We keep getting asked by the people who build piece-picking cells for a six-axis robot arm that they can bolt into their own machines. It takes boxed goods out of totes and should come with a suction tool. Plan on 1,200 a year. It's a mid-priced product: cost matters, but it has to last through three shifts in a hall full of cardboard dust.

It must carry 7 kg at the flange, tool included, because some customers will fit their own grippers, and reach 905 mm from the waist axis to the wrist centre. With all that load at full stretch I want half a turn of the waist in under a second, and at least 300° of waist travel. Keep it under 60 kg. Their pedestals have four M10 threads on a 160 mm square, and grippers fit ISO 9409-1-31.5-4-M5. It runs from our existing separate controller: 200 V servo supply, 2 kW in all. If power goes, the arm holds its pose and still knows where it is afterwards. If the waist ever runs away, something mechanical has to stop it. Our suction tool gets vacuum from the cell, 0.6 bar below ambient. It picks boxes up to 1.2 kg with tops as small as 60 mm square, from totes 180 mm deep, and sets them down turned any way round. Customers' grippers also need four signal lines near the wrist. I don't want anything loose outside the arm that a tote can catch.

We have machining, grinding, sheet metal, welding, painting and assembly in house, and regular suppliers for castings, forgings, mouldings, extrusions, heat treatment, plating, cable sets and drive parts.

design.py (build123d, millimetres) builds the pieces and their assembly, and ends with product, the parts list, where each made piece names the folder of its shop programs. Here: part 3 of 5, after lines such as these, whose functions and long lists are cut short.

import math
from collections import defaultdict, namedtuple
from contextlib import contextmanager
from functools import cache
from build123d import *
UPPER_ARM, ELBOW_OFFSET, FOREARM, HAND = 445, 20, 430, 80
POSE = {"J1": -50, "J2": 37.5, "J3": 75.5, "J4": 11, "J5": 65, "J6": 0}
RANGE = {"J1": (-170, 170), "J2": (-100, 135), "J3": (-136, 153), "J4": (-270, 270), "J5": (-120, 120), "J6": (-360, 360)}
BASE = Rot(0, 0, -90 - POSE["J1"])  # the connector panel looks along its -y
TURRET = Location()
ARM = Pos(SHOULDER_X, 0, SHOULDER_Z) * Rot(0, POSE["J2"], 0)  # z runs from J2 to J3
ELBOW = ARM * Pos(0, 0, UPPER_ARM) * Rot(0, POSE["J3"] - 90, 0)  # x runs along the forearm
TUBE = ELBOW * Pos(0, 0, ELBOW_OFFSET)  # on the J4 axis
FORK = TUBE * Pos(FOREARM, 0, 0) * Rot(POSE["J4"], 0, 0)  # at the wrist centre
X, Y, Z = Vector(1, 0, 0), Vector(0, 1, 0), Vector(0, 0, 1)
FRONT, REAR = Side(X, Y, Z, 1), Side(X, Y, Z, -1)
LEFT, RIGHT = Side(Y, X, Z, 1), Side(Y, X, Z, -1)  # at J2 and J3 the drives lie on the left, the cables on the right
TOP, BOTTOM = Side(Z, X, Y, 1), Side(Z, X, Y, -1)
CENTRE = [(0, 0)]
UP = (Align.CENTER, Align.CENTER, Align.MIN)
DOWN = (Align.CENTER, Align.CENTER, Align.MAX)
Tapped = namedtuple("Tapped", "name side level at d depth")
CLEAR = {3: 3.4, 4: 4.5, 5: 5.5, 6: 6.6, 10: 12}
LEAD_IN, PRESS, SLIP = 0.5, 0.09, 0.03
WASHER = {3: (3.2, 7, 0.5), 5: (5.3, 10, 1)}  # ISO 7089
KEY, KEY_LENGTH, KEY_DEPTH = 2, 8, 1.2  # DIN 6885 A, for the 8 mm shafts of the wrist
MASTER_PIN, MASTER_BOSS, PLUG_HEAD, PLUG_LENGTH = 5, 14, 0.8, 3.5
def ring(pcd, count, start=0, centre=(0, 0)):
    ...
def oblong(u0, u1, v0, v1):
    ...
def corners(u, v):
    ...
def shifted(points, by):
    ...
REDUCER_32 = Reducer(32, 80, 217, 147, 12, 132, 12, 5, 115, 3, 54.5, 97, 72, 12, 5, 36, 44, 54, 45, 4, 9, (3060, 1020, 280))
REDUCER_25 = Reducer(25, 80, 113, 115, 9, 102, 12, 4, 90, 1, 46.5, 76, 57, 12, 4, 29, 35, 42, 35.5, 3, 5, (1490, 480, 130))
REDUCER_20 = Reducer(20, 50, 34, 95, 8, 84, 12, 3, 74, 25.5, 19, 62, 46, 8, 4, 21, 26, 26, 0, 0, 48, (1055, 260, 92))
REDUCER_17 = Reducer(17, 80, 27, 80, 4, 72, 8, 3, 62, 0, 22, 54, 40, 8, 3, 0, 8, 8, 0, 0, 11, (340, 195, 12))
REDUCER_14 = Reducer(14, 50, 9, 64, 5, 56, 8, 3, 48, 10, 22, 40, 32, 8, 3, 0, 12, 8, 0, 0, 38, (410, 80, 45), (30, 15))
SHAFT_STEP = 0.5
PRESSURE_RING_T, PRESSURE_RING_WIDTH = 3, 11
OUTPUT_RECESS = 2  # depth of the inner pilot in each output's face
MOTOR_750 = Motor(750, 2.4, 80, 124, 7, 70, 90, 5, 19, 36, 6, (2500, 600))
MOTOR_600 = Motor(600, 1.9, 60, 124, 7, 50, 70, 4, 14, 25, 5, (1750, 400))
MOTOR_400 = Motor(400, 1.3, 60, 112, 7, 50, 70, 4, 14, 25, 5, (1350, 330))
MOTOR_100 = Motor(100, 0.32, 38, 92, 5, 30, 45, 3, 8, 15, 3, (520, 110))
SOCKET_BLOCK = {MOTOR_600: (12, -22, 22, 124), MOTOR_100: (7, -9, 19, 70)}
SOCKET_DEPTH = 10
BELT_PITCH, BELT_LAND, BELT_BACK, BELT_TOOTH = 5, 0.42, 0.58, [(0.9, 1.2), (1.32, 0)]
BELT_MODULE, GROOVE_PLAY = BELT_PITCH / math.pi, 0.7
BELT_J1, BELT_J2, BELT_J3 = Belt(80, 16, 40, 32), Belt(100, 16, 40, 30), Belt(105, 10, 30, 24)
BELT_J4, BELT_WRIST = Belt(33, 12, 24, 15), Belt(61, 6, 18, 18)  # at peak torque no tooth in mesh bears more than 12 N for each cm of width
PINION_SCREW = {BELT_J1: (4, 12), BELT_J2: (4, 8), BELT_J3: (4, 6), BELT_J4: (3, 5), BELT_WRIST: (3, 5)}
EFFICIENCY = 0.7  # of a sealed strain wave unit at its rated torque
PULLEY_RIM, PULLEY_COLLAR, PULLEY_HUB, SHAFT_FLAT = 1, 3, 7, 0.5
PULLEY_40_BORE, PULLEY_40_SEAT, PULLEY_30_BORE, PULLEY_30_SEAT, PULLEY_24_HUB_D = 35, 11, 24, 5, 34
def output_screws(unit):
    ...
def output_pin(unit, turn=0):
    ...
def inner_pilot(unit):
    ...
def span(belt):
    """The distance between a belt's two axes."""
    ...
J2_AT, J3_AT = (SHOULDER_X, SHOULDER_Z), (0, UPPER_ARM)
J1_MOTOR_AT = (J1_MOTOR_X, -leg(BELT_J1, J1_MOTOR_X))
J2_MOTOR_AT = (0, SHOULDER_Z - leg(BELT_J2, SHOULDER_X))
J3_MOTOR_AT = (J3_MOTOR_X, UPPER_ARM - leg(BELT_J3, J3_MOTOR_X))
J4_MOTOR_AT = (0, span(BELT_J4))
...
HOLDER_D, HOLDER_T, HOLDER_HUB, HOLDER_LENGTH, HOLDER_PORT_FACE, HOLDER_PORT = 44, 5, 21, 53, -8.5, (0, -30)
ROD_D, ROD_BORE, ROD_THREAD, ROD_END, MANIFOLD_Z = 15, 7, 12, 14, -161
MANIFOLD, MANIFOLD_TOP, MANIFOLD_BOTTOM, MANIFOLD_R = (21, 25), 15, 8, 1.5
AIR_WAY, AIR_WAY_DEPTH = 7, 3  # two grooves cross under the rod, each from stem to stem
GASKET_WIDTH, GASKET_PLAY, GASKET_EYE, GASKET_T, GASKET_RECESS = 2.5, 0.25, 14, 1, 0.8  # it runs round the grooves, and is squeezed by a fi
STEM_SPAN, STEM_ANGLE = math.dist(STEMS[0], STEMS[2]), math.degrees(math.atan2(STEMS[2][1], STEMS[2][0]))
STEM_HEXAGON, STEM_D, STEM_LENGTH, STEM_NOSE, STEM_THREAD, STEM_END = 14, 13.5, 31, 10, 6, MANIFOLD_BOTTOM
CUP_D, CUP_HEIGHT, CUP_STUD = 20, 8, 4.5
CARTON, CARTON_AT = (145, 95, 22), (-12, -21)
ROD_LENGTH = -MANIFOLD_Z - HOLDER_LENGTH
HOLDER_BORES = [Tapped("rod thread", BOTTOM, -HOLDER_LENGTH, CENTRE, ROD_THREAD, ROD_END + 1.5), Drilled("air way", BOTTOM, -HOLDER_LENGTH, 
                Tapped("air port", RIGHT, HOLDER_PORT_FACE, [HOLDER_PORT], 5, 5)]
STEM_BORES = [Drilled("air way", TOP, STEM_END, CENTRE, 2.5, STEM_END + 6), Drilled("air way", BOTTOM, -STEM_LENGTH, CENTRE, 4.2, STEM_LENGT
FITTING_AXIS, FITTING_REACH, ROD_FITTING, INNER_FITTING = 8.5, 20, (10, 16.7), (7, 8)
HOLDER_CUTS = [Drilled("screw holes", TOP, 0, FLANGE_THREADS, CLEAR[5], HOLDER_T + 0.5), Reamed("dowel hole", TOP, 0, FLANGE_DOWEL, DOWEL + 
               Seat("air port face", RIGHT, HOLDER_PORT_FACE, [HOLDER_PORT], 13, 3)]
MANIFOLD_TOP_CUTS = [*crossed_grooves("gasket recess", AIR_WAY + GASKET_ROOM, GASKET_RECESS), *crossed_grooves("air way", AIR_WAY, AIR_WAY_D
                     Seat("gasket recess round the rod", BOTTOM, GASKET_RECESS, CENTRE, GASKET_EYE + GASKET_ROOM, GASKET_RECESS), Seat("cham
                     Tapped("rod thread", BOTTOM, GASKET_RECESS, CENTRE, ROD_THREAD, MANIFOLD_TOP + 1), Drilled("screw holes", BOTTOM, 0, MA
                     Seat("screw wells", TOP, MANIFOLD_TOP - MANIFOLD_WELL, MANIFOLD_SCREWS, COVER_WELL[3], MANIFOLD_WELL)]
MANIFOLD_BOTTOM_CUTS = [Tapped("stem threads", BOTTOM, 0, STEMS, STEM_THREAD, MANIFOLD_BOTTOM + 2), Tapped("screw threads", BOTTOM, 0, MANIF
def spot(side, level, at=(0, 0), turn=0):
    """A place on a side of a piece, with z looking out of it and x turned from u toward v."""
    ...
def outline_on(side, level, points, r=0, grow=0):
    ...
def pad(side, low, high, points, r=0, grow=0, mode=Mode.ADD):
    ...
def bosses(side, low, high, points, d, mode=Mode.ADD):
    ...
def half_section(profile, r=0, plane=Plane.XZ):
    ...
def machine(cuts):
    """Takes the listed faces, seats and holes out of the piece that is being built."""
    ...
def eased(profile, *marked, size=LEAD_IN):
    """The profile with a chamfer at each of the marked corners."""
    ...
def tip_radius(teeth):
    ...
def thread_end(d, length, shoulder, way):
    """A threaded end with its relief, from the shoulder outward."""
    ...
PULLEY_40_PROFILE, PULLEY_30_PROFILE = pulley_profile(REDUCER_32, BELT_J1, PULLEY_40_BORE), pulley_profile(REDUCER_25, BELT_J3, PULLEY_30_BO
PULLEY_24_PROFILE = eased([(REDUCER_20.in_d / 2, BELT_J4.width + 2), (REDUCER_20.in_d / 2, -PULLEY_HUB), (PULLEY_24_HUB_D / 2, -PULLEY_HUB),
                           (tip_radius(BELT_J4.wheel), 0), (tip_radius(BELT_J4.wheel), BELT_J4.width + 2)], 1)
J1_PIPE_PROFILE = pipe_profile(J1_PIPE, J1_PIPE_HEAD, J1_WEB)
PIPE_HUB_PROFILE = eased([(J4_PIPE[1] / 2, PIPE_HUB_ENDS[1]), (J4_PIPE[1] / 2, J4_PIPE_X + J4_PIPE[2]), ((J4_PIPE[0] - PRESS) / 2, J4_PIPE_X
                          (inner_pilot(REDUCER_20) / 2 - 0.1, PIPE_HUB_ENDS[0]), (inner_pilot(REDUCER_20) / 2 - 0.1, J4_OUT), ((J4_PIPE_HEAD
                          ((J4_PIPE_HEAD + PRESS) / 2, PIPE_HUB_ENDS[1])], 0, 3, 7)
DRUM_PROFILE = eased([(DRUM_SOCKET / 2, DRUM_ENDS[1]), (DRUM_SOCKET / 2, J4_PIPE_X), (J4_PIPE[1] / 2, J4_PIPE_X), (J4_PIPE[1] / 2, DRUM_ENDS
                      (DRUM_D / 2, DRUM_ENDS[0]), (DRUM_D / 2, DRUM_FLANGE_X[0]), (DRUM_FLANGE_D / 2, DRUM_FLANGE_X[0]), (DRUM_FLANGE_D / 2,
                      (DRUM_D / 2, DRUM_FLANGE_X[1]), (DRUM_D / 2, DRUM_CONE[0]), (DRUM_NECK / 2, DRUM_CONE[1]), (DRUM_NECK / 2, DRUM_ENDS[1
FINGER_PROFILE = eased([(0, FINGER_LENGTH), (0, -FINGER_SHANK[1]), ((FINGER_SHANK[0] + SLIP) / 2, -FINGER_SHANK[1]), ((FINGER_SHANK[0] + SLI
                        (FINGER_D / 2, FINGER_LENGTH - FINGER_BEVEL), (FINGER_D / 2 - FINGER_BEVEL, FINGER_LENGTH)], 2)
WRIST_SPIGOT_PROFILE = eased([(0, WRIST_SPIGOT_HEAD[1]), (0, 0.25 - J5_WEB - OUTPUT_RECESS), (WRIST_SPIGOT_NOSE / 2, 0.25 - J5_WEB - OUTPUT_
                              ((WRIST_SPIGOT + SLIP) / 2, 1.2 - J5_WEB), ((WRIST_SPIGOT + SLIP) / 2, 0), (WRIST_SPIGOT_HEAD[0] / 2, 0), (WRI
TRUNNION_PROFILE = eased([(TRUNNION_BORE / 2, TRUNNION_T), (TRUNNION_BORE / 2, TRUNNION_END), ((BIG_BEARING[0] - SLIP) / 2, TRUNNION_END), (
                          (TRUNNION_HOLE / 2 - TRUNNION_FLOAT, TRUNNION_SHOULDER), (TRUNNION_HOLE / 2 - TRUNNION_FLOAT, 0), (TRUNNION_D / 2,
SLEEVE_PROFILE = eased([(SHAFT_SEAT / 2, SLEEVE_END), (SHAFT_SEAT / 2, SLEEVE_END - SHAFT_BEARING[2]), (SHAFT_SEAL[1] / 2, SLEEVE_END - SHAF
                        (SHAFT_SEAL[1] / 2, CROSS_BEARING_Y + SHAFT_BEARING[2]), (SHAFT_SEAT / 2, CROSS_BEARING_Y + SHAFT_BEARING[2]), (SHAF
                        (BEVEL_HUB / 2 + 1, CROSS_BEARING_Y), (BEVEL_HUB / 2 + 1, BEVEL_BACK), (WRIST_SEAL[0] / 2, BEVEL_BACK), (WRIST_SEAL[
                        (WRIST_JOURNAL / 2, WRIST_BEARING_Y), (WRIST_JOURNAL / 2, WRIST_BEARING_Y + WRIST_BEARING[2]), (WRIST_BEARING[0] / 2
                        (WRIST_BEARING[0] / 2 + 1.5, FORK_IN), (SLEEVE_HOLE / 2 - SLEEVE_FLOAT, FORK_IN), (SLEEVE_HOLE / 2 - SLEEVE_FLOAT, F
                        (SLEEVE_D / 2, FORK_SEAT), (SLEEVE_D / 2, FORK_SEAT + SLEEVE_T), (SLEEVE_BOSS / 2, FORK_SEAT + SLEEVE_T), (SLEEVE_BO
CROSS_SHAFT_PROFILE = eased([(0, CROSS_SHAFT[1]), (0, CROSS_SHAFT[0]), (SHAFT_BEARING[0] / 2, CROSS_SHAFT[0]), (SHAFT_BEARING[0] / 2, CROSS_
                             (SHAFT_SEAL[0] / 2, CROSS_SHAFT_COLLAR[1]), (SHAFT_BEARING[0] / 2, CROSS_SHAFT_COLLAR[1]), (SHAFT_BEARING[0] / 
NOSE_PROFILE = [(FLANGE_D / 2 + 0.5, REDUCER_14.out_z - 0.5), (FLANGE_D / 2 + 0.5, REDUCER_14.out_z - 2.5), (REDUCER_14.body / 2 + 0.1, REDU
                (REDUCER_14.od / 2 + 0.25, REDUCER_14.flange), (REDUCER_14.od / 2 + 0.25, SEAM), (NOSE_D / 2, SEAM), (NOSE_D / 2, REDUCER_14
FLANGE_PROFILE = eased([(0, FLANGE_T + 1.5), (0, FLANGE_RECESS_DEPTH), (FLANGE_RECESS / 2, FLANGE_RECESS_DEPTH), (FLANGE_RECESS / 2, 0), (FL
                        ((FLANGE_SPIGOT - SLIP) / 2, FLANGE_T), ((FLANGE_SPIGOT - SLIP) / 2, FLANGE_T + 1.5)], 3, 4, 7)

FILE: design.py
HOLDER_PROFILE = eased([(0, FLANGE_RECESS_DEPTH - 1), (0, -HOLDER_LENGTH), (HOLDER_HUB / 2, -HOLDER_LENGTH), (HOLDER_HUB / 2, -HOLDER_T), (HOLDER_D / 2, -HOLDER_T), (HOLDER_D / 2, 0),
                        ((FLANGE_RECESS - SLIP) / 2, 0), ((FLANGE_RECESS - SLIP) / 2, FLANGE_RECESS_DEPTH - 1)], 2, 7)
ROD_PROFILE = [(ROD_BORE / 2, ROD_LENGTH + ROD_END), (ROD_BORE / 2, -ROD_END), *thread_end(ROD_THREAD, ROD_END, 0, -1)[::-1], (ROD_D / 2, 0), (ROD_D / 2, ROD_LENGTH), *thread_end(ROD_THREAD, ROD_END, ROD_LENGTH, 1)]
STEM_CORNER = round(STEM_HEXAGON / math.sqrt(3), 1)
STEM_PROFILE = eased([(0, STEM_END), (0, -STEM_LENGTH), (STEM_D / 2, -STEM_LENGTH), (STEM_D / 2, STEM_NOSE - STEM_LENGTH), (STEM_CORNER, STEM_NOSE + 1 - STEM_LENGTH), (STEM_CORNER, -1), (STEM_D / 2, 0),
                      *thread_end(STEM_THREAD, STEM_END, 0, 1)], 2)


def groove(teeth):
    """One groove of a T5 pulley, on the +x side."""
    pitch, points = teeth * BELT_MODULE / 2, []
    base, involute = pitch * math.cos(math.radians(20)), lambda a: math.tan(a) - a
    for r in (pitch, pitch - 1.25 * BELT_MODULE):
        half = math.pi / (2 * teeth) + GROOVE_PLAY / (2 * pitch) - involute(math.radians(20)) + involute(math.acos(min(1, base / r)))
        points.append((r * math.cos(half), r * math.sin(half)))
    return points + [(x, -y) for x, y in points[::-1]]


def cut_grooves(teeth, low, high):
    with BuildSketch(Plane.XY.offset(low)) as grooves:
        with PolarLocations(0, teeth):
            Polygon(*groove(teeth), align=None)
    extrude(grooves.sketch, amount=high - low, mode=Mode.SUBTRACT)


def turned(profile, cuts=(), teeth=0):
    with BuildPart() as piece:
        revolve(half_section(profile), Axis.Z)
        if teeth:
            cut_grooves(teeth, *toothed_span(profile))
        if cuts:
            machine(cuts)
    return piece.part


def toothed_span(profile):
    levels = [z for r, z in profile if r == max(profile)[0]]
    return min(levels), max(levels)


def make_pulley_40_teeth():
    return turned(PULLEY_40_PROFILE, PULLEY_40_CUTS, BELT_J1.wheel)


def make_pulley_30_teeth():
    return turned(PULLEY_30_PROFILE, PULLEY_30_CUTS, BELT_J3.wheel)


def make_pulley_24_teeth():
    return turned(PULLEY_24_PROFILE, PULLEY_24_CUTS, BELT_J4.wheel)


def make_waist_cable_pipe():
    return turned(J1_PIPE_PROFILE)


def make_forearm_cable_pipe():
    return turned(oblong(J4_PIPE[1] / 2, J4_PIPE[0] / 2, 0, J4_PIPE[2]), J4_PIPE_CUTS)


def make_pipe_hub():
    return turned(PIPE_HUB_PROFILE)


def make_cable_drum():
    return turned(DRUM_PROFILE, DRUM_BORES + DRUM_CUTS)


def make_stop_finger():
    return turned(FINGER_PROFILE, FINGER_CUTS)


def make_wrist_spigot():
    return turned(WRIST_SPIGOT_PROFILE)


def make_trunnion():
    return turned(TRUNNION_PROFILE, TRUNNION_CUTS)


def make_wrist_sleeve():
    return turned(SLEEVE_PROFILE, SLEEVE_CUTS)


def make_cross_shaft():
    return turned(CROSS_SHAFT_PROFILE, CROSS_SHAFT_CUTS)


def make_wrist_nose():
    return turned(NOSE_PROFILE, NOSE_CUTS)


def make_tool_flange():
    return turned(FLANGE_PROFILE, FLANGE_CUTS)


def make_rod_holder():
    return turned(HOLDER_PROFILE, HOLDER_BORES + HOLDER_CUTS)


def make_suction_rod():
    return turned(ROD_PROFILE)


def make_cup_stem():
    with BuildPart() as piece:
        revolve(half_section(STEM_PROFILE), Axis.Z)
        hexagon(STEM_HEXAGON, -STEM_LENGTH, STEM_END, Mode.INTERSECT)
        machine(STEM_BORES)
    return piece.part


# ================================================================ milled plates
def milled(outline, r, thickness, cuts, grow=0):
    with BuildPart() as piece:
        pad(TOP, 0, thickness, outline, r, grow)
        machine(cuts)
    return piece.part


def make_bulkhead():
    return milled(BULKHEAD, BULKHEAD_R + 1, BULKHEAD_T, BULKHEAD_CUTS, -BULKHEAD_PLAY)

def make_manifold_top():
    return milled(corners(*MANIFOLD), MANIFOLD_R, MANIFOLD_TOP, MANIFOLD_TOP_CUTS)


def make_manifold_bottom():
    return milled(corners(*MANIFOLD), MANIFOLD_R, MANIFOLD_BOTTOM, MANIFOLD_BOTTOM_CUTS)


# ================================================================ sheet pieces, flat on z = 0
def holes(points, d):
    with Locations(points):
        Circle(d / 2, mode=Mode.SUBTRACT)


def motor_screws(motor):
    return ring(motor.pcd, 4, 45)


def clamp_screw(plate):
    return 5 if plate.thickness > 3 else 3


def motor_plate(plate, pipe=0):
    with BuildPart() as piece:
        with BuildSketch():
            add(outline_on(TOP, 0, plate.outline, PLATE_R))
            holes(CENTRE, plate.motor.pilot + 0.3)
            holes(motor_screws(plate.motor), plate.motor.screw)
            with Locations(plate.slots):
                SlotCenterToCenter(SLOT_TRAVEL, CLEAR[clamp_screw(plate)], plate.slot_angle, mode=Mode.SUBTRACT)
            if pipe:
                holes([(0, -span(BELT_J4))], pipe)
        extrude(amount=plate.thickness)
    return piece.part


def make_j1_motor_plate():
    return motor_plate(PLATE_J1)


def make_j2_motor_plate():
    return motor_plate(PLATE_J2)


def make_j3_motor_plate():
    return motor_plate(PLATE_J3)


def make_j4_motor_plate():
    return motor_plate(PLATE_J4, J4_PLATE_HOLE)


def make_wrist_motor_plate():
    return motor_plate(PLATE_WRIST)


def make_bottom_plate():
    with BuildPart() as piece:
        with BuildSketch():
            add(outline_on(TOP, 0, SOLE_TAB, 7, -0.5))
            Circle(SOLE_D / 2 - 0.5)
            holes(SOLE_SCREWS, CLEAR[3])
        extrude(amount=SHEET_T)
    return piece.part


def make_saddle_plate():
    with BuildPart() as piece:
        with BuildSketch():
            RectangleRounded(2 * SADDLE_SCREWS[2][0] + 9, 2 * (PRONG_IN - CROTCH_R) - 1, 3)
            RectangleRounded(2 * J2_WINDOW[1][0] - 2, 2 * PRONG_IN - 2, 2)
            holes(SADDLE_SCREWS, CLEAR[3])
        extrude(amount=SHEET_T)
    return piece.part


def make_window_plate():
    with BuildPart() as piece:
        with BuildSketch():
            RectangleRounded(*WINDOW_PLATE, 3)
            with Locations(WINDOW_PLATE_SCREWS):  # it is pushed down to the motor plate's edge
                SlotCenterToCenter(SLOT_TRAVEL, CLEAR[3], 90, mode=Mode.SUBTRACT)
        extrude(amount=SHEET_T)
    return piece.part


def pressure_ring(unit):
    with BuildPart() as piece:
        with BuildSketch():
            Circle((unit.out_pcd + PRESSURE_RING_WIDTH) / 2)
            holes(CENTRE, unit.out_pcd - PRESSURE_RING_WIDTH)
            holes(output_screws(unit), CLEAR[unit.out_screw])
        extrude(amount=PRESSURE_RING_T)
    return piece.part


def make_pressure_ring_32():
    return pressure_ring(REDUCER_32)


def make_pressure_ring_25():
    return pressure_ring(REDUCER_25)


def make_half_pressure_ring():
    with BuildPart() as piece:
        with BuildSketch():
            Circle(HALF_RING[1] / 2)
            holes(CENTRE, HALF_RING[0])
            holes(J4_SCREWS, CLEAR[REDUCER_20.out_screw])
            with Locations((0, HALF_RING_GAP / 2)):
                Rectangle(HALF_RING[1], HALF_RING[1], align=(Align.CENTER, Align.MIN), mode=Mode.INTERSECT)
        extrude(amount=PRESSURE_RING_T)
    return piece.part


def buffer(length, width, thickness):
    with BuildPart() as piece:
        with BuildSketch():
            RectangleRounded(length, width, BUFFER_R)
        extrude(amount=thickness)
    return piece.part


def make_waist_buffer():
    return buffer(*WAIST_BUFFER)


def make_arm_buffer():
    return buffer(*ARM_BUFFER)


def make_forearm_lid():
    with BuildPart() as piece:
        with BuildSketch():
            RectangleRounded(2 * TUBE_LID[0], 2 * TUBE_LID[1], 6.5)
            holes(TUBE_LID_SCREWS, CLEAR[3])
        extrude(amount=SHEET_T)
    return piece.part


def make_cable_bracket():
    with BuildPart() as piece:
        with BuildSketch():
            add(outline_on(TOP, 0, oblong(BRACKET_TIE - 13, BRACKET_EARTH[0][0] + 6, -7, 7), 3))
            holes(BRACKET_HOLES, CLEAR[4])
            holes(BRACKET_EARTH, 4)
            with Locations((BRACKET_TIE - 8, 0), (BRACKET_TIE + 8, 0)):
                SlotOverall(7, 3, 90, mode=Mode.SUBTRACT)
        extrude(amount=BRACKET_T)
    return piece.part


PANEL_THREADS = {3: [p for at in SIGNAL_SOCKETS for p in shifted(SIGNAL_SCREWS, at)] + shifted(MAIN_SCREWS, MAIN_SOCKET)}


def make_connector_panel():
    with BuildPart() as piece:
        with BuildSketch():
            add(outline_on(TOP, 0, PANEL, 3))
            for points, d in ((PANEL_SCREWS + EARTH_AT, CLEAR[4]), (AIR_INLETS, AIR_HOLE), (SIGNAL_SOCKETS, SIGNAL_HOLE), ([MAIN_SOCKET], MAIN_HOLE), (PANEL_THREADS[3], 3)):
                holes(points, d)
        extrude(amount=PANEL_T)
        with BuildSketch(Plane.XY.offset(PANEL_T)):  # scored knock-outs for options
            for grow, mode in ((SCORE / 2, Mode.ADD), (-SCORE / 2, Mode.SUBTRACT)):
                add(outline_on(TOP, 0, KNOCK_OUT_SQUARE, 2 + grow, grow), mode=mode)
                with Locations(KNOCK_OUTS):
                    Circle(KNOCK_OUT_D / 2 + grow, mode=mode)
        extrude(amount=-SCORE, mode=Mode.SUBTRACT)
    return piece.part


def make_board_bracket():
    """An angle in the base's frame: its tab is spot-welded inside the panel."""
    (low, high), (tab_end, tab_low) = BOARD_BRACKET_Z, BOARD_BRACKET_TAB
    with BuildPart() as piece:
        with BuildSketch(Plane.XY.offset(low)):
            add(outline_on(TOP, 0, oblong(0, BOARD_BRACKET_X + PANEL_T, BOX_BACK, 0), 2 * PANEL_T))
            add(outline_on(TOP, 0, oblong(0, BOARD_BRACKET_X, BOX_BACK + PANEL_T, 0), PANEL_T), mode=Mode.SUBTRACT)
            add(outline_on(TOP, 0, oblong(tab_end, BOX_HALF, BOX_BACK - 1, BOARD_BRACKET_END)), mode=Mode.INTERSECT)
        extrude(amount=high - low)
        pad(TOP, low, tab_low, oblong(0, BOX_HALF, BOX_BACK - 1, BOX_BACK + BOARD_BRACKET_RELIEF), mode=Mode.SUBTRACT)
        bosses(FRONT, 0, BOX_HALF, shifted(BOARD_HOLES, BOARD_AT), BOARD_POST[0], Mode.SUBTRACT)
    return piece.part


def make_battery_board():
    with BuildPart() as piece:
        with BuildSketch():
            Rectangle(2 * BOARD[0], 2 * BOARD[1])
            holes(BOARD_HOLES, 3.2)
            holes([p for at in CELL_HOLDERS for p in shifted(CELL_PEGS, at)], CELL_PEG_D)
        extrude(amount=BOARD_T)
    return piece.part


def make_lifting_plate():
    with BuildPart() as piece:
        with BuildSketch():
            SlotOverall(*EYE_PAD)
            holes(EYE_HOLE, CLEAR[6])
            holes(EYE_SCREWS, CLEAR[5])
        extrude(amount=EYE_PLATE_T)
    return piece.part


def make_manifold_gasket():
    with BuildPart() as piece:
        with BuildSketch():
            for rim, mode in ((GASKET_WIDTH, Mode.ADD), (0, Mode.SUBTRACT)):
                Circle(GASKET_EYE / 2 + rim, mode=mode)
                for turn in (STEM_ANGLE, -STEM_ANGLE):
                    SlotCenterToCenter(STEM_SPAN, AIR_WAY + 2 * rim, turn, mode=mode)
        extrude(amount=GASKET_T)
    return piece.part


# ================================================================ bought parts
SCREW_KINDS = {"Cap screw": "ISO4762", "Button screw": "ISO7380", "Set screw": "ISO4026"}
HEADS = {"ISO4762": {3: (5.5, 3, 2.5), 4: (7, 4, 3), 5: (8.5, 5, 4), 6: (10, 6, 5), 10: (16, 10, 8)}, "ISO7380": {3: (5.7, 1.65, 2), 4: (7.6, 2.2, 2.5)}, "ISO4026": {3: (3, 0, 1.5), 4: (4, 0, 2), 5: (5, 0, 2.5), 6: (6, 0, 3)}}


def hexagon(across, low, high, mode=Mode.ADD):
    with BuildSketch(Plane.XY.offset(low)) as flats:
        RegularPolygon(across / 2, 6, major_radius=False)
    extrude(flats.sketch, amount=high - low, mode=mode)


def make_screw(standard, d, length):
    head, high, key = HEADS[standard][d]
    crown = {"ISO4762": [(head / 2, 0), (head / 2, 0.9 * high), (head / 2 - 0.1 * high, high)], "ISO7380": [(head / 2, 0), (head / 2, 0.2 * high), (0.4 * head, 0.65 * high), (0.24 * head, high)], "ISO4026": []}[standard]
    with BuildPart() as piece:
        revolve(half_section([(0, high), (0, -length), (0.4 * d, -length), (d / 2, 0.1 * d - length), (d / 2, 0), *crown]), Axis.Z)
        hexagon(key, high - 0.5 * key, high, Mode.SUBTRACT)
    return piece.part


def make_nut(d, across, high):
    with BuildPart() as piece:
        hexagon(across, 0, high)
        Hole(d / 2)
    return piece.part


def make_washer(bore, outside, thickness):
    return turned(oblong(bore / 2, outside / 2, 0, thickness))


def make_pin(d, length):
    return turned(eased([(0, length), (0, 0), (d / 2, 0), (d / 2, length)], 2, 3, size=min(1, d / 10)))


def make_stop_pin():
    """A puller screws into its top."""
    with BuildPart() as piece:
        add(make_pin(*STOP_PIN))
        bosses(TOP, STOP_PIN[1] - STOP_PIN_THREAD[1], STOP_PIN[1], CENTRE, STOP_PIN_THREAD[0], Mode.SUBTRACT)
    return piece.part


def make_diamond_pin(d):
    """Its shank is p6; its head is relieved along x, toward the pilot, so that it only clocks."""
    with BuildPart() as piece:
        add(make_pin(d, 2 * d))
        pad(TOP, 0, 2 * d, [(0.35 * d, 0), (0, 0.8 * d), (-0.35 * d, 0), (0, -0.8 * d)], mode=Mode.INTERSECT)
        add(make_pin(1.004 * d, d))
    return piece.part


def make_parallel_key():
    with BuildPart() as piece:
        with BuildSketch():
            SlotOverall(KEY_LENGTH, KEY)
        extrude(amount=KEY)
    return piece.part


def make_lip_seal(bore, outside, width):
    """Its open side, at z = 0, faces the grease."""
    r, high = bore / 2, (outside - bore) / 2
    section = [(0, 0.2), (0.15, 0.05), (0.35, 0.15), (0.4, 0.65), (0.7, 0.65), (0.7, 0), (0.9, 0), (1, 0.1), (1, 1), (0.2, 1), (0, 0.3)]
    return turned([(r + u * high, v * width) for u, v in section])


def make_hole_plug(d):
    r = (d + PRESS) / 2
    return turned([(0, PLUG_HEAD), (0, -PLUG_LENGTH), (r - 0.5, -PLUG_LENGTH), (r, 0.5 - PLUG_LENGTH), (r, 0), (d / 2 + 1, 0), (d / 2 + 0.7, PLUG_HEAD)])


def make_restrictor():
    with BuildPart() as piece:
        add(make_screw("ISO4026", *RESTRICTOR))
        Hole(RESTRICTOR_BORE / 2)
    return piece.part


def make_standoff(length):
    with BuildPart() as piece:
        hexagon(5.5, 0, length)
        Cylinder(1.5, 6, align=DOWN)
        bosses(TOP, length - STANDOFF_THREAD, length, CENTRE, 3, Mode.SUBTRACT)
    return piece.part


def make_board_post():
    return turned(oblong(1.5, BOARD_POST[0] / 2, 0, BOARD_POST[1]))


def make_bearing_ring(sizes, outer):
    bore, outside, width = sizes[0] / 2, sizes[1] / 2, sizes[2]
    race = bore + 0.325 * (outside - bore)
    track = [] if sizes is SHAFT_BEARING else [(race - deep * width, along * width) for deep, along in ((0, 0.3), (0.1, 0.42), (0.1, 0.58), (0, 0.7))]
    if not outer:
        return turned([(bore, 0), (race, 0), *track, (race, width), (bore, width)])
    return turned([(race + 0.05, 0.3), (outside - 1.3, 0.3), (outside - 1.3, 0), (outside, 0), (outside, width), (outside - 1.3, width), (outside - 1.3, width - 0.3), (race + 0.05, width - 0.3),
                   *shifted(track[::-1], (0.05, 0))])


def reducer_threads(unit):
    """The tapped holes of a reducer's housing, output and input shaft."""
    housing = {REDUCER_32: [Tapped("jack screw", BOTTOM, 0, ring(unit.pcd, 1, CROWN_ANGLE), 4, 10)], REDUCER_20: [Tapped("motor posts", BOTTOM, -unit.depth, J4_POSTS, 3, 7)]}.get(unit, [])
    output = [Tapped("output", TOP, unit.out_z, output_screws(unit), unit.out_screw, 11 if unit.bore else 7.5)]
    shaft = [Tapped("pulley", BOTTOM, -unit.tail, ring(unit.in_pcd, 6), unit.in_screw, unit.tail - unit.depth - SHAFT_STEP)] if unit.in_pcd else []
    return housing, output, shaft


def plain_threads(cuts):
    for cut in cuts:
        bosses(cut.side, cut.level, cut.level - cut.side.sign * cut.depth, cut.at, cut.d, Mode.SUBTRACT)


def make_reducer_housing(unit):
    body, shaft, room, top = (unit.body - SLIP) / 2, unit.shaft / 2 + 0.05, unit.out_d / 2 + 0.05, unit.out_z - 3
    back = [(shaft, -unit.depth), (body - 0.5, -unit.depth), (body, 0.5 - unit.depth), (body, 0)] if unit.depth else [(shaft, 0)]
    with BuildPart() as piece:
        revolve(half_section([*back, (unit.od / 2, 0), (unit.od / 2, unit.flange), (body, unit.flange), (body, top - 0.8), (body - 0.8, top), (room, top),
                              (room, output_floor(unit) - 0.1), (shaft, output_floor(unit) - 0.1)]), Axis.Z)
        if unit.neck[1]:
            revolve(half_section(oblong(shaft, unit.neck[0] / 2, -unit.depth - unit.neck[1], -unit.depth)), Axis.Z)
        bosses(TOP, 0, unit.flange, ring(unit.pcd, unit.count), CLEAR[unit.screw], Mode.SUBTRACT)
        plain_threads(reducer_threads(unit)[0])
    return piece.part


def output_floor(unit):
    return unit.out_z - 0.7 * unit.size


def make_reducer_output(unit):
    rim, shaft, pilot, floor = (unit.out_d - SLIP) / 2, unit.shaft / 2 + 0.45, inner_pilot(unit) / 2, unit.out_z - OUTPUT_RECESS
    with BuildPart() as piece:
        revolve(half_section(eased([(shaft, output_floor(unit)), (rim, output_floor(unit)), (rim, unit.out_z), (pilot, unit.out_z), (pilot, floor), (shaft, floor)], 2)), Axis.Z)
        plain_threads(reducer_threads(unit)[1])
        bosses(TOP, unit.out_z - unit.out_screw, unit.out_z, output_pin(unit), unit.out_screw + SLIP, Mode.SUBTRACT)
    return piece.part


def make_reducer_input(unit):
    end, shoulder = (unit.in_d - SLIP) / 2, -unit.depth - unit.neck[1] - SHAFT_STEP
    key_z = {REDUCER_17: FORK_SEAT + REDUCER_17.flange - WRIST_PULLEY_Y, REDUCER_14: BEVEL_KEY_Z - J6_SEAT}
    with BuildPart() as piece:
        revolve(half_section([(unit.bore / 2, -unit.tail), (end, -unit.tail), (end, shoulder), (unit.shaft / 2, shoulder), (unit.shaft / 2, unit.out_z - 2.5), (unit.bore / 2, unit.out_z - 2.5)]), Axis.Z)
        plain_threads(reducer_threads(unit)[2])
        if unit in key_z:
            machine([CROSS_SHAFT_CUTS[0]._replace(at=[(0, key_z[unit])])])
        for side in (FRONT, RIGHT) if unit is REDUCER_20 else ():  # flats for set screws
            pad(side, side.sign * (unit.in_d / 2 - SHAFT_FLAT), side.sign * unit.in_d, oblong(-10, 10, -unit.tail, shoulder - 1), mode=Mode.SUBTRACT)
    return piece.part


def make_motor_case(motor):
    half, relief = motor.square / 2, HEADS["ISO4762"][motor.screw][0] / 2 + 0.7
    corner = motor.pcd / 2 * math.sqrt(0.5) - relief
    with BuildPart() as piece:
        pad(TOP, -motor.length, 0, corners(half, half), 0.12 * motor.square)
        for u, v in corners(1, 1):  # the corners are relieved for the screws and their key
            pad(TOP, -motor.length, -motor.flange, oblong(u * corner, u * 2 * half, v * corner, v * 2 * half), relief, mode=Mode.SUBTRACT)
        Cylinder(motor.pilot / 2, 2.5, align=UP)
        bosses(TOP, -motor.flange, 0, motor_screws(motor), CLEAR[motor.screw], Mode.SUBTRACT)
        if motor in SOCKET_BLOCK:
            high, left, right, back = SOCKET_BLOCK[motor]
            pad(TOP, -back, SOCKET_DEPTH - back, oblong(half, half + high, left, right))
        bosses(TOP, 14 - motor.length, 3, CENTRE, motor.shaft + 0.1, Mode.SUBTRACT)
        bosses(TOP, -0.55 * motor.length - 0.1, -11.9, CENTRE, 0.55 * motor.square + 0.8, Mode.SUBTRACT)
    return piece.part


def key_top(shaft, key):
    """How far from the axis a hub's set screw meets the key."""
    return shaft / 2 + 0.4 * key


def make_motor_rotor(motor):
    with BuildPart() as piece:
        bosses(TOP, 15 - motor.length, motor.shaft_length, CENTRE, motor.shaft)
        bosses(TOP, -0.55 * motor.length, -12, CENTRE, 0.55 * motor.square)
        pad(TOP, max(4, motor.shaft_length - 17), motor.shaft_length - 1, oblong(0, key_top(motor.shaft, motor.key), -motor.key / 2, motor.key / 2))
    return piece.part


def hub_keyway(shaft, key, low, high):
    pad(TOP, low, high, oblong(0, key_top(shaft, key) + 0.2, -key / 2, key / 2), mode=Mode.SUBTRACT)


def make_flanged_pulley(belt, motor):
    """The middle of its teeth lies on z = 0, and its keyway and set screw along x."""
    face, tip, bore = belt.width / 2 + 0.5, tip_radius(belt.pinion), motor.shaft / 2
    end, rim = face + PULLEY_RIM, tip + 2
    with BuildPart() as piece:
        revolve(half_section([(bore, -end), (rim, -end), (rim, -face), (tip, -face), (tip, face), (rim, face), (rim, end), (bore, end)]), Axis.Z)
        cut_grooves(belt.pinion, -face, face)
        bosses(FRONT, 0, tip, CENTRE, PINION_SCREW[belt][0], Mode.SUBTRACT)
        hub_keyway(motor.shaft, motor.key, -end, end)
    return piece.part


def make_wrist_pulley():
    """It has no flanges, so that the slack belt slides on from its end."""
    face, tip, bore = BELT_WRIST.width / 2 + 0.5 + PULLEY_RIM, tip_radius(BELT_WRIST.wheel), SHAFT_BEARING[0] / 2
    with BuildPart() as piece:
        revolve(half_section([(bore, -face - PULLEY_RIM), (bore + 1.2, -face - PULLEY_RIM), (bore + 2.2, -face), (tip, -face), (tip, face), (bore, face)]), Axis.Z)
        cut_grooves(BELT_WRIST.wheel, -face, face)
        bosses(FRONT, 0, tip, CENTRE, 3, Mode.SUBTRACT)
        hub_keyway(2 * bore, KEY, -face - PULLEY_RIM, face)
    return piece.part


def belt_run(belt):
    """Pitch radii, the slant of the runs, and their length."""
    r1, r2 = belt.wheel * BELT_MODULE / 2, belt.pinion * BELT_MODULE / 2
    slant = math.asin((r1 - r2) / span(belt))
    return r1, r2, slant, span(belt) * math.cos(slant)


def belt_point(belt, s, h):
    """The point s along the loop, clockwise from the top of the reducer's pulley, and h outside the pitch line."""
    (r1, r2, a, run), c = belt_run(belt), span(belt)
    wrap = r2 * (math.pi - 2 * a)
    if s < run:
        return (r1 + h) * math.sin(a) + s * math.cos(a), (r1 + h) * math.cos(a) - s * math.sin(a)
    if s < run + wrap:
        t = math.pi / 2 - a - (s - run) / r2
        return c + (r2 + h) * math.cos(t), (r2 + h) * math.sin(t)
    s -= run + wrap
    if s < run:
        return c + (r2 + h) * math.sin(a) - s * math.cos(a), -(r2 + h) * math.cos(a) - s * math.sin(a)
    t = a - math.pi / 2 - (s - run) / r1
    return (r1 + h) * math.cos(t), (r1 + h) * math.sin(t)


def make_belt(belt):
    half = [(u, -BELT_LAND - depth) for u, depth in BELT_TOOTH]
    inside = [belt_point(belt, (k + 0.5) * BELT_PITCH + u, h) for k in range(belt.teeth) for u, h in [(-u, h) for u, h in half[::-1]] + half]
    r1, r2, _, run = belt_run(belt)
    a, b = belt_point(belt, 0, BELT_BACK), belt_point(belt, run, BELT_BACK)
    with BuildPart() as piece:
        with BuildSketch(Plane.XY.offset(-belt.width / 2)):
            with BuildLine():
                Line(a, b)
                ThreePointArc(b, (span(belt) + r2 + BELT_BACK, 0), (b[0], -b[1]))
                Line((b[0], -b[1]), (a[0], -a[1]))
                ThreePointArc((a[0], -a[1]), (-r1 - BELT_BACK, 0), a)
            make_face()
            Polygon(*inside[::-1], align=None, mode=Mode.SUBTRACT)
        extrude(amount=belt.width)
    return piece.part


def make_bevel_gear():
    """One of a 1:1 pair; the cone's apex is the origin."""
    pitch, slant = BEVEL_TEETH * BEVEL_MODULE / 2, math.sqrt(0.5)
    toe = 1 - BEVEL_FACE * slant / pitch
    root = (pitch - 1.25 * BEVEL_MODULE * slant, pitch + 1.25 * BEVEL_MODULE * slant)
    flank = [(-1.5, 0.9), (-0.6, 0.86), (0, 0.72), (0.5, 0.54), (1, 0.3)]
    with BuildPart(mode=Mode.PRIVATE) as tooth:
        for size in (1, toe):
            with BuildSketch(Plane((size * pitch, 0, size * pitch), (slant, 0, -slant), (slant, 0, slant))):
                Polygon(*[(size * BEVEL_MODULE * h, size * BEVEL_MODULE * w) for h, w in [(h, -w) for h, w in flank] + flank[::-1]], align=None)
        loft()
    with BuildPart() as piece:
        bore = SHAFT_BEARING[0] / 2
        revolve(half_section([(bore, toe * root[1]), (toe * root[0], toe * root[1]), root, (BEVEL_HUB / 2, root[1] + 1.5), (BEVEL_HUB / 2, BEVEL_BACK - 0.5),
                              (bore + 2.2, BEVEL_BACK - 0.5), (bore + 2.2, BEVEL_BACK), (bore, BEVEL_BACK)]), Axis.Z)
        with PolarLocations(0, BEVEL_TEETH):
            add(tooth.part)
        bosses(FRONT, 0, BEVEL_HUB, [(0, BEVEL_SCREW_Z)], 3, Mode.SUBTRACT)
        hub_keyway(2 * bore, KEY, 0, BEVEL_BACK)
    return piece.part


def make_eye_bolt():
    with BuildPart() as piece:
        revolve(half_section([(0, -13), (3, -13), (3, 0), (10, 0), (10, 2), (6, 6), (0, 6)]), Axis.Z)
        with Locations(Pos(0, 0, 18.2) * Rot(90, 0, 0)):
            Torus(14, 4)
    return piece.part


def make_thread_cap():
    with BuildPart() as piece:
        extrude(outline_on(TOP, 0, corners(*CAP), 5), amount=2, taper=25)
        Cylinder(HOIST_THREAD / 2, HOIST_THREAD, align=DOWN)
    return piece.part


def make_hand_socket():
    """With its cap on; its leads leave the potted end sideways."""
    with BuildPart() as piece:
        revolve(half_section([(0, -HAND_SOCKET_BACK), (6, -HAND_SOCKET_BACK), (6, 0), (10, 0), (10, 3), (8.5, 3), (8.5, 6), (10.5, 6), (10.5, 12), (9, 13), (0, 13)]), Axis.Z)
    return piece.part


def make_air_plug():
    r = (3 + PRESS) / 2
    return turned([(0, 8), (0, -8), (r, -8), (r, 0), (3, 0), (3, 8)])


def make_panel_socket(flange, hole, screws, high, back, capped):
    with BuildPart() as piece:
        pad(TOP, 0, SOCKET_FLANGE_T, corners(flange / 2, flange / 2), 3)
        bosses(TOP, -back, high, CENTRE, hole - 0.2)
        bosses(TOP, high - 0.5 if capped else SOCKET_FLANGE_T + 1, high, CENTRE, hole - 4.2, Mode.SUBTRACT)
        bosses(TOP, 0, SOCKET_FLANGE_T, screws, CLEAR[3], Mode.SUBTRACT)
    return piece.part


def make_machine_plug():
    with BuildPart() as piece:
        bosses(TOP, MAIN_HIGH - MAIN_THREAD, MAIN_HIGH + 36, CENTRE, 46)  # coupling nut
        bosses(TOP, 0, MAIN_HIGH, CENTRE, MAIN_HOLE - 0.2, Mode.SUBTRACT)
        bosses(TOP, SOCKET_FLANGE_T + 1.5, MAIN_HIGH, CENTRE, MAIN_HOLE - 4.4)
        pad(FRONT, -24, 24, shifted([(-34, 36), (20, 36), (20, 56), (4, 76), (-34, 76)], (0, MAIN_HIGH)), 3)
        bosses(LEFT, -48, -34, [(0, MAIN_HIGH + 56)], 28)
    return piece.part


def make_air_inlet():
    """A bulkhead union: 6 mm tube outside, 4 mm inside."""
    with BuildPart() as piece:
        hexagon(17, 0, 5)
        bosses(TOP, -AIR_BACK, AIR_HIGH, CENTRE, AIR_HOLE - 0.2)
        bosses(TOP, 2, AIR_HIGH, CENTRE, 6.1, Mode.SUBTRACT)
        bosses(TOP, -AIR_BACK, 2, CENTRE, 3, Mode.SUBTRACT)
    return piece.part


def make_fitting(across, high):
    with BuildPart() as piece:
        hexagon(across, 0, 0.5 * high)
        bosses(TOP, 0, high, CENTRE, across - 0.5)
        bosses(TOP, -4, 0, CENTRE, 5)
        bosses(TOP, -4, high, CENTRE, 2.5, Mode.SUBTRACT)
    return piece.part


def make_elbow_fitting():
    with BuildPart() as piece:
        hexagon(8, 0, 3)
        bosses(TOP, -4, FITTING_AXIS, CENTRE, 5)
        bosses(FRONT, -5, FITTING_REACH, [(0, FITTING_AXIS)], 10)
        bosses(TOP, -4, FITTING_AXIS, CENTRE, 2.5, Mode.SUBTRACT)
        bosses(FRONT, -2, FITTING_REACH, [(0, FITTING_AXIS)], 4, Mode.SUBTRACT)
    return piece.part


def make_suction_cup():
    """A key in its air way screws it in."""
    r, lip = CUP_D / 2, -CUP_HEIGHT
    outside = [(r, lip), (r, lip + 0.8), (r - 1.8, lip + 2.2), (r - 0.6, lip + 3), (r - 0.6, lip + 4.5), (STEM_D / 2 + 1, -1.5), (STEM_D / 2, 0), (2.5, 0), (2.5, CUP_STUD)]
    inside = [(0, CUP_STUD), (0, lip + 5), (5, lip + 5), (r - 1.8, lip + 3.7), (r - 3.5, lip + 2.2), (r - 1, lip)]
    with BuildPart() as piece:
        revolve(half_section(inside + outside), Axis.Z)
        hexagon(2.5, lip, CUP_STUD, Mode.SUBTRACT)
    return piece.part


def make_carton():
    with BuildPart() as piece:
        Box(*CARTON, align=DOWN)
    return piece.part


# ================================================================ assembly: each copy gets its place, its body and its step
places, bodies, joins, joints, couples, drives, marks = defaultdict(list), defaultdict(list), [], [], [], [], {}
benches = [[]]  # the order of assembly, and after it the groups that are being built aside
FLIP = Rot(180, 0, 0)
# Screws and set screws get medium thread lock, but for those of the ABS covers, the board and the earth stud; the tool's air threads and the joints of the gear chamber get sealant. Neither is listed as a join


def point(frame, x=0, y=0, z=0):
    return [round(c, 3) for c in (frame * Pos(x, y, z)).position]


def heading(frame, v):
    return [round(c, 6) for c in (frame * Pos(Vector(v))).position - frame.position]


def copy_of(name, body, at):
    places[name].append(at)
    bodies[body].append(f"{name}-{len(places[name])}")
    return bodies[body][-1]


def step(copies, frame, *moves):
    """One step of the order; the moves lead from the copies' place outward."""
    benches[-1].append({"put": copies, "path": [heading(frame, move) for move in moves]} if len(moves) > 1 else
                       {"put": copies, "from": heading(frame, Vector(moves[0]).normalized()), "travel": Vector(moves[0]).length})
    return copies


def put(name, body, at, *moves):
    return step([copy_of(name, body, at)], at, *(moves or [100 * Z]))[0]


def put_all(name, body, frame, side, level, points, travel=100):
    return step([copy_of(name, body, frame * spot(side, level, p)) for p in points], frame, side.axis * side.sign * travel)


@contextmanager
def aside(name, frame, *moves):
    benches.append([])
    yield
    steps = benches.pop()
    benches[-1].append({"group": name, "steps": steps})
    step(["@" + name], frame, *moves)


def hinge(name, on, moves, frame, axis=Z, **more):
    joints.append({"name": name, "type": "hinge", "on": on, "moves": moves, "at": point(frame), "axis": heading(frame, axis), **more})
    if name in RANGE:
        joints[-1]["range"] = [end - POSE[name] for end in RANGE[name]]


def dowels(host, body, frame, side, level, points, d=DOWEL, kind="Dowel"):
    """Pins twice as long as thick, pressed in half way."""
    joins.extend([pin, host, "press"] for pin in put_all(f"{kind} pin {d}x{2 * d}", body, frame, side, level - side.sign * d, points))


def put_pinned(name, body, frame, unit, side, level, turn=0):
    """A link on the bench, with the diamond pin that clocks it on a reducer's output."""
    dowels(put(name, body, frame), body, frame, side, level, output_pin(unit, turn), unit.out_screw, "Diamond")


def washer_screws(d, length, body, frame, side, level, points):
    put_all(f"Washer M{d}", body, frame, side, level, points)
    put_all(f"Cap screw M{d}x{length}", body, frame, side, level + side.sign * WASHER[d][2], points)


def plugs(d, host, body, frame, side, level, points):
    joins.extend([plug, host, "press"] for plug in put_all(f"Hole plug {d} mm", body, frame, side, level, points, 15))


def arm_buffers(host, body, frame, slopes):
    for start, end, distance in slopes:
        start, along = Vector(start[0], 0, start[1]), Vector(end[0] - start[0], 0, end[1] - start[1]).normalized()
        joins.append([put("Arm buffer", body, frame * Plane(start + along * distance, along, along.cross(Y) * math.copysign(1, along.X)).location, 20 * Z), host, "glue"])


def clamp_output(unit, body, frame, side, level, travel):
    put_all(f"Pressure ring {unit.size}", body, frame, side, level, CENTRE, travel)
    put_all(f"Cap screw M{unit.out_screw}x20", body, frame, side, level + side.sign * PRESSURE_RING_T, output_screws(unit), travel)


def shaft_key(body, frame, z):
    put("Parallel key", body, frame * spot(FRONT, SHAFT_BEARING[0] / 2 - KEY_DEPTH, (0, z), 90), 10 * Z)


def set_screw(size, body, frame, tip, z=0):
    return put(f"Set screw M{size[0]}x{size[1]}", body, frame * spot(FRONT, tip + size[1], (0, z)), 60 * Z)


def bearing(name, inner, outer, at, move, seat):
    """A bearing, one ring of which is pressed onto or into its seat."""
    rings = step([copy_of(name + " inner ring", inner, at), copy_of(name + " outer ring", outer, at)], at, move)
    joins.append([rings[seat in bodies[outer]], seat, "press"])


def reducer(joint, unit, on, moves, housing, output, shaft, move):
    """A strain wave unit: its housing on one link, its output on the next, and its input shaft on a hinge of its own."""
    name = f"Size {unit.size} reducer "
    copies = step([copy_of(name + "housing", on, housing), copy_of(name + "output", moves, output), copy_of(name + "input", joint + " input", shaft)], housing, move)
    hinge(joint + " input", on, joint + " input", housing, Z if joint in ("J1", "J4", "J6") else -Z)
    couples.append({"follows": joint + " input", "drive": joint, "ratio": -unit.ratio, "between": [copies[2], copies[1]], "unit": True})


# A belt stage: the motor's flange lies at the level "face", and the middle of the belt at "level".
Stage = namedtuple("Stage", "joint link frame plate face motor motor_at belt level wheel_at unit speed peak")
STAGE_J1 = Stage("J1", "base", BASE, PLATE_J1, J1_PLATE_Z, MOTOR_600, J1_MOTOR_AT, BELT_J1, J1_SEAT - REDUCER_32.tail - (BELT_J1.width + 1) / 2, (0, 0), REDUCER_32, 288, 395)
STAGE_J2 = Stage("J2", "shoulder", TURRET, PLATE_J2, J2_PLATE_Y, MOTOR_750, J2_MOTOR_AT, BELT_J2, PRONG_SEAT + REDUCER_32.flange + REDUCER_32.tail + (BELT_J2.width + 1) / 2, J2_AT, REDUCER_32, 321, 395)
STAGE_J3 = Stage("J3", "upper arm", ARM, PLATE_J3, PRONG_SEAT, MOTOR_400, J3_MOTOR_AT, BELT_J3, PRONG_SEAT + REDUCER_25.flange + REDUCER_25.tail + (BELT_J3.width + 1) / 2, J3_AT, REDUCER_25, 360, 178)

STAGE_J4 = Stage("J4", "elbow", TUBE, PLATE_J4, J4_SEAT - REDUCER_20.depth - J4_POST - PLATE_J4.thickness, MOTOR_100, J4_MOTOR_AT, BELT_J4, J4_SEAT - REDUCER_20.tail + BELT_J4.width / 2 + 1, (0, 0), REDUCER_20, 379, 53)
STAGE_J5 = Stage("J5", "fork", FORK, PLATE_WRIST, FORK_SEAT, MOTOR_100, J5_MOTOR_AT, BELT_WRIST, WRIST_BELT_Y, (0, 0), REDUCER_17, 450, 43)
STAGE_J6 = STAGE_J5._replace(joint="J6", frame=FORK * FLIP, unit=REDUCER_14, speed=720, peak=23)


def belt_place(stage):
    toward = math.degrees(math.atan2(stage.motor_at[1] - stage.wheel_at[1], stage.motor_at[0] - stage.wheel_at[0]))
    return stage.frame * spot(stage.plate.side, stage.level, stage.wheel_at, toward)


def wheel_place(stage, level):
    """On the driven pulley's axis, turned so that its grooves take the belt's teeth."""
    slant = math.degrees(belt_run(stage.belt)[2])
    return belt_place(stage) * Pos(0, 0, stage.plate.side.sign * (level - stage.level)) * Rot(0, 0, 90 - slant + 180 / stage.belt.wheel)


def motor_unit(stage, plate_name, pulley_name, *moves, turn=0):
    """The motor is screwed to its plate and given its pulley, and they go in together."""
    motor, plate, side, rotor = stage.motor, stage.plate, stage.plate.side, stage.joint + " rotor"
    _, r2, slant, run = belt_run(stage.belt)
    pinion = belt_place(stage) * Pos(span(stage.belt), 0, 0) * Rot(0, 0, 90 + math.degrees((run - BELT_PITCH / 2) / r2 - slant))
    case = marks[stage.joint] = stage.frame * spot(side, stage.face, stage.motor_at, turn)
    outer = stage.face + side.sign * plate.thickness
    with aside(stage.joint + " motor", stage.frame, *moves):
        parts = step([copy_of(f"Motor {motor.watts} W", stage.link, case), copy_of(f"Rotor {motor.watts} W", rotor, pinion * Pos(0, 0, -abs(stage.level - stage.face)))], case, -100 * Z)
        flat = spot(side, stage.face, stage.motor_at) if side is FRONT else spot(side._replace(sign=-side.sign), outer, stage.motor_at)
        step([copy_of(plate_name, stage.link, stage.frame * flat)], case, 60 * Z)
        put_all(f"Cap screw M{motor.screw}x{motor.flange + plate.thickness}", stage.link, case, BOTTOM, -motor.flange, motor_screws(motor), motor.length + 20)
        marks[rotor] = put(pulley_name, rotor, pinion)
        set_screw(PINION_SCREW[stage.belt], rotor, pinion, key_top(motor.shaft, motor.key))
        if stage is STAGE_J4:  # its plate covers both pulleys: the belt hangs on the motor's, and slides onto the other with it
            fit_belt(stage, "J4 belt", marks["J4 input"])
    washer_screws(*((5, 16) if clamp_screw(plate) == 5 else (3, 8)), stage.link, stage.frame, *((REAR, stage.face) if side is FRONT else (side, outer)), shifted(plate.slots, stage.motor_at))
    hinge(rotor, stage.link, rotor, case, -Z if side is BOTTOM else Z)
    ratio = stage.unit.ratio * stage.belt.wheel / stage.belt.pinion
    drives.append({"joint": stage.joint, "by": parts, "rated": min(stage.unit.torque, round(EFFICIENCY * motor.torque * ratio, 1)), "peak": stage.peak, "speed": stage.speed, "brake": True})


def fit_belt(stage, name, wheel, drive=None):
    belt = copy_of(name, stage.link, belt_place(stage))
    benches[-1].append({"put": [belt], "in_place": "wound"})  # endless: hung on the motor's pulley, slid slack onto the flangeless one, then tensioned by the motor plate
    couples.append({"follows": stage.joint + " rotor", "drive": drive or stage.joint + " input", "between": [marks[stage.joint + " rotor"], wheel], "belt": belt})


def main_reducer(stage, moves, output, seat, screw, pulley, pulley_seat, pulley_screw):
    """The reducer of J1, J2 or J3 with its pulley, all from the belt's side."""
    unit, side, shaft = stage.unit, stage.plate.side, stage.joint + " input"
    reducer(stage.joint, unit, stage.link, moves, stage.frame * spot(side._replace(sign=-side.sign), seat, stage.wheel_at), output * spot(side._replace(sign=-side.sign), seat), wheel_place(stage, seat) * FLIP, -150 * Z)
    put_all(screw, stage.link, stage.frame, side, seat, ring(unit.pcd, unit.count, 0, stage.wheel_at))
    end = wheel_place(stage, seat + side.sign * unit.tail)
    wheel = put(pulley, shaft, end)
    put_all(pulley_screw, shaft, end, TOP, pulley_seat, ring(unit.in_pcd, 6))
    return wheel


def support(name, body, frame, at, split, host, pins, bolts, cover, bracket, jig, wall):
    """The support prong closes round a hub, and its trunnion goes into the hub's bearing."""
    dowels(host, body, frame, RIGHT, split, pins)
    prong = put(name, body, frame, -12 * Y, 25 * Z, -100 * Y)
    for screw, grip, points in bolts:
        put_all(screw, body, frame, RIGHT, split - grip, points)
    plugs(jig.d, prong, body, frame, RIGHT, -wall, jig.at)
    plugs(MASTER_PIN, prong, body, frame, RIGHT, -PRONG_SEAT - STOCK, shifted(HUB_MASTER_AT, at))
    put("Trunnion", body, frame * spot(RIGHT, -PRONG_SEAT, at))
    washer_screws(5, 12, body, frame, RIGHT, -PRONG_SEAT - TRUNNION_T, ring(TRUNNION_PCD, 6, 30, at))
    plate = frame * spot(RIGHT, cover.level, *bracket)
    put("Cable bracket", body, plate)
    put_all("Cap screw M4x12", body, plate, TOP, BRACKET_T, BRACKET_HOLES)
    put_all("Earth washer", body, plate, TOP, BRACKET_T, BRACKET_EARTH)
    put_all("Button screw M4x8", body, plate, TOP, BRACKET_T + EARTH_WASHER[2] + EARTH_RING, BRACKET_EARTH)  # clamps the earth wire's ring


def build_waist():
    put("Base", "base", BASE)
    joins.append([put("Stop pin", "base", BASE * spot(TOP, WAIST_Z - STOP_SEAT, STOP_AT[0])), "Base-1", "press"])
    wheel = main_reducer(STAGE_J1, "shoulder", TURRET, J1_SEAT, "Cap screw M5x20", "Pulley 40 teeth", PULLEY_40_SEAT, "Cap screw M4x16")
    motor_unit(STAGE_J1, "J1 motor plate", "J1 motor pulley", -220 * Z)
    fit_belt(STAGE_J1, "J1 belt", wheel)
    with aside("shoulder", TURRET, 200 * Z):
        put_pinned("Shoulder", "shoulder", TURRET, REDUCER_32, BOTTOM, J1_OUT)
        joins.append([put("Waist cable pipe", "shoulder", Pos(0, 0, J1_OUT + J1_WEB), -40 * Z), "Shoulder-1", "press"])
        joins.append([put("Stop finger", "shoulder", spot(FRONT, FINGER_ROOT, (0, FINGER_Z))), "Shoulder-1", "press"])
        for side in (LEFT, RIGHT):
            joins.append([put("Waist buffer", "shoulder", spot(side, side.sign * FINGER_FLATS / 2, WAIST_BUFFER_AT), 20 * Z), "Stop finger-1", "glue"])
        arm_buffers("Shoulder-1", "shoulder", TURRET, J2_BUFFERS)
    clamp_output(REDUCER_32, "shoulder", TURRET, TOP, J1_OUT + J1_WEB, 400)
    hinge("J1", "base", "shoulder", Pos(0, 0, J1_OUT))
    plugs(MASTER_PIN, "Base-1", "base", BASE, REAR, J1_MASTER_FACE, J1_MASTER_AT)


def build_shoulder():
    wheel = main_reducer(STAGE_J2, "upper arm", ARM, PRONG_SEAT + REDUCER_32.flange, "Cap screw M5x20", "Pulley 40 teeth", PULLEY_40_SEAT, "Cap screw M4x16")
    motor_unit(STAGE_J2, "J2 motor plate", "J2 motor pulley", 2.3 * Y, 34 * Z, 200 * Y)
    window = spot(LEFT, J2_PLATE_Y, WINDOW_PLATE_AT)
    put("Window plate", "shoulder", window)
    put_all("Button screw M3x6", "shoulder", window, TOP, SHEET_T, WINDOW_PLATE_SCREWS)
    fit_belt(STAGE_J2, "J2 belt", wheel)
    put("Saddle plate", "shoulder", Pos(0, 0, SADDLE_Z), -200 * Y)
    put_all("Button screw M3x6", "shoulder", TURRET, TOP, SADDLE_Z + SHEET_T, SADDLE_SCREWS, 30)
    with aside("upper arm", ARM, -250 * Y):
        put_pinned("Upper arm", "upper arm", ARM, REDUCER_32, LEFT, J2_OUT)
    clamp_output(REDUCER_32, "upper arm", ARM, RIGHT, J2_OUT - J2_WEB, 160)
    bearing("Support bearing", "shoulder", "upper arm", ARM * spot(LEFT, 0.5 - LINK_HALF), -100 * Z, "Upper arm-1")
    support("Shoulder prong", "shoulder", TURRET, J2_AT, SHOULDER_SPLIT, "Shoulder-1", SHOULDER_DOWELS, [("Cap screw M6x20", BOLT_GRIP, SHOULDER_BOLTS)], SHOULDER_COVER_R, SHOULDER_BRACKET,
            SHOULDER_PRONG_JIG, PRONG_FLOOR)
    hinge("J2", "shoulder", "upper arm", ARM, Y)


def build_elbow():
    arm_buffers("Upper arm-1", "upper arm", ARM, J3_BUFFERS)
    plugs(ARM_JIG.d, "Upper arm-1", "upper arm", ARM, LEFT, ARM_JIG.level, ARM_JIG.at[2:])  # the other two lie inside the arm
    motor_unit(STAGE_J3, "J3 motor plate", "J3 motor pulley", 200 * Y)
    wheel = main_reducer(STAGE_J3, "elbow", ELBOW, PRONG_SEAT + REDUCER_25.flange, "Cap screw M4x16", "Pulley 30 teeth", PULLEY_30_SEAT, "Cap screw M3x8")
    fit_belt(STAGE_J3, "J3 belt", wheel)
    with aside("elbow", ELBOW, -250 * Y):
        put_pinned("Elbow", "elbow", ELBOW, REDUCER_25, LEFT, J3_OUT)
    clamp_output(REDUCER_25, "elbow", ELBOW, RIGHT, J3_OUT - J3_WEB, 160)
    bearing("Support bearing", "upper arm", "elbow", ELBOW * spot(LEFT, 0.5 - LINK_HALF), -100 * Z, "Elbow-1")
    support("Arm prong", "upper arm", ARM, J3_AT, ARM_SPLIT, "Upper arm-1", ARM_DOWELS, [("Cap screw M6x20", BOLT_GRIP, ARM_LOW_BOLTS), ("Cap screw M6x40", HIGH_BOLT_GRIP, ARM_HIGH_BOLTS)], ARM_COVER_R, ARM_BRACKET,
            ARM_PRONG_JIG, PRONG_SEAT + STOCK)
    hinge("J3", "upper arm", "elbow", ELBOW, Y)


DRUM = FORK * spot(FRONT, -FOREARM, turn=DRUM_CLOCK)


def build_forearm():
    dowels("Elbow-1", "elbow", TUBE, FRONT, TUBE_START, TUBE_DOWELS)
    put("Forearm tube", "elbow", TUBE, 100 * X)
    put_all("Cap screw M5x20", "elbow", TUBE, FRONT, TUBE_START + TUBE_FLOOR, TUBE_SCREWS, 220)
    unit, seat = REDUCER_20, TUBE * spot(FRONT, J4_SEAT)
    with aside("J4 drive", TUBE, 220 * X):
        reducer("J4", unit, "elbow", "fork", seat, FORK * spot(FRONT, J4_SEAT - FOREARM), wheel_place(STAGE_J4, J4_SEAT), 100 * Z)
        put("Bulkhead", "elbow", TUBE * spot(FRONT, BULKHEAD_X))
        put_all("Cap screw M3x16", "elbow", seat, BOTTOM, 0, ring(unit.pcd, unit.count))
        hub = wheel_place(STAGE_J4, STAGE_J4.level + BELT_J4.width / 2 + 1) * FLIP
        marks["J4 input"] = put("Pulley 24 teeth", "J4 input", hub)
        for turn in (0, 90):
            set_screw((3, 4), "J4 input", hub * Rot(0, 0, turn), unit.in_d / 2 - SHAFT_FLAT, -PULLEY_HUB / 2)
        put_all("Motor post", "elbow", seat, BOTTOM, -unit.depth, J4_POSTS)
        motor_unit(STAGE_J4, "J4 motor plate", "J4 motor pulley", -100 * X)
        with aside("cable pipe", DRUM, 220 * Z):
            put("Pipe hub", "fork", DRUM)
            joins.append([put("Forearm cable pipe", "fork", DRUM * Pos(0, 0, J4_PIPE_X), -40 * Z), "Pipe hub-1", "press"])
        joins.append([put("Cable drum", "fork", DRUM, -40 * Z), "Forearm cable pipe-1", "press"])
        set_screw((3, 4), "fork", DRUM, J4_PIPE[1] / 2, DRUM_SCREW_X)
    put_all("Cap screw M4x16", "elbow", TUBE, FRONT, BULKHEAD_X + BULKHEAD_T, BULKHEAD_SCREWS)
    with aside("fork", FORK, 150 * X):
        put_pinned("Fork", "fork", FORK, unit, REAR, FORK_OUT)
    joins.append(["Pipe hub-1", "Fork-1", "press"])
    for turn in (0, 180):
        put("Half pressure ring", "fork", FORK * spot(FRONT, FORK_OUT + J4_WEB, turn=turn), 26 * Z, 10 * Y, 100 * X)
    put_all("Cap screw M4x20", "fork", FORK, FRONT, FORK_OUT + J4_WEB + PRESSURE_RING_T, J4_SCREWS, 230)
    plugs(DRIVER_HOLE, "Fork-1", "fork", FORK, FRONT, FORK_GAP[-1][0], J4_SCREWS)
    plugs(MASTER_PIN, "Forearm tube-1", "elbow", TUBE, LEFT, LINK_HALF, J4_MASTER_AT)
    put_all("Hand socket", "fork", FORK, TOP, PORT_Z, HAND_PORT)
    put("Inner air fitting", "fork", FORK * spot(LEFT, BARB_FACE, BARB_AT))
    hinge("J4", "elbow", "fork", seat)
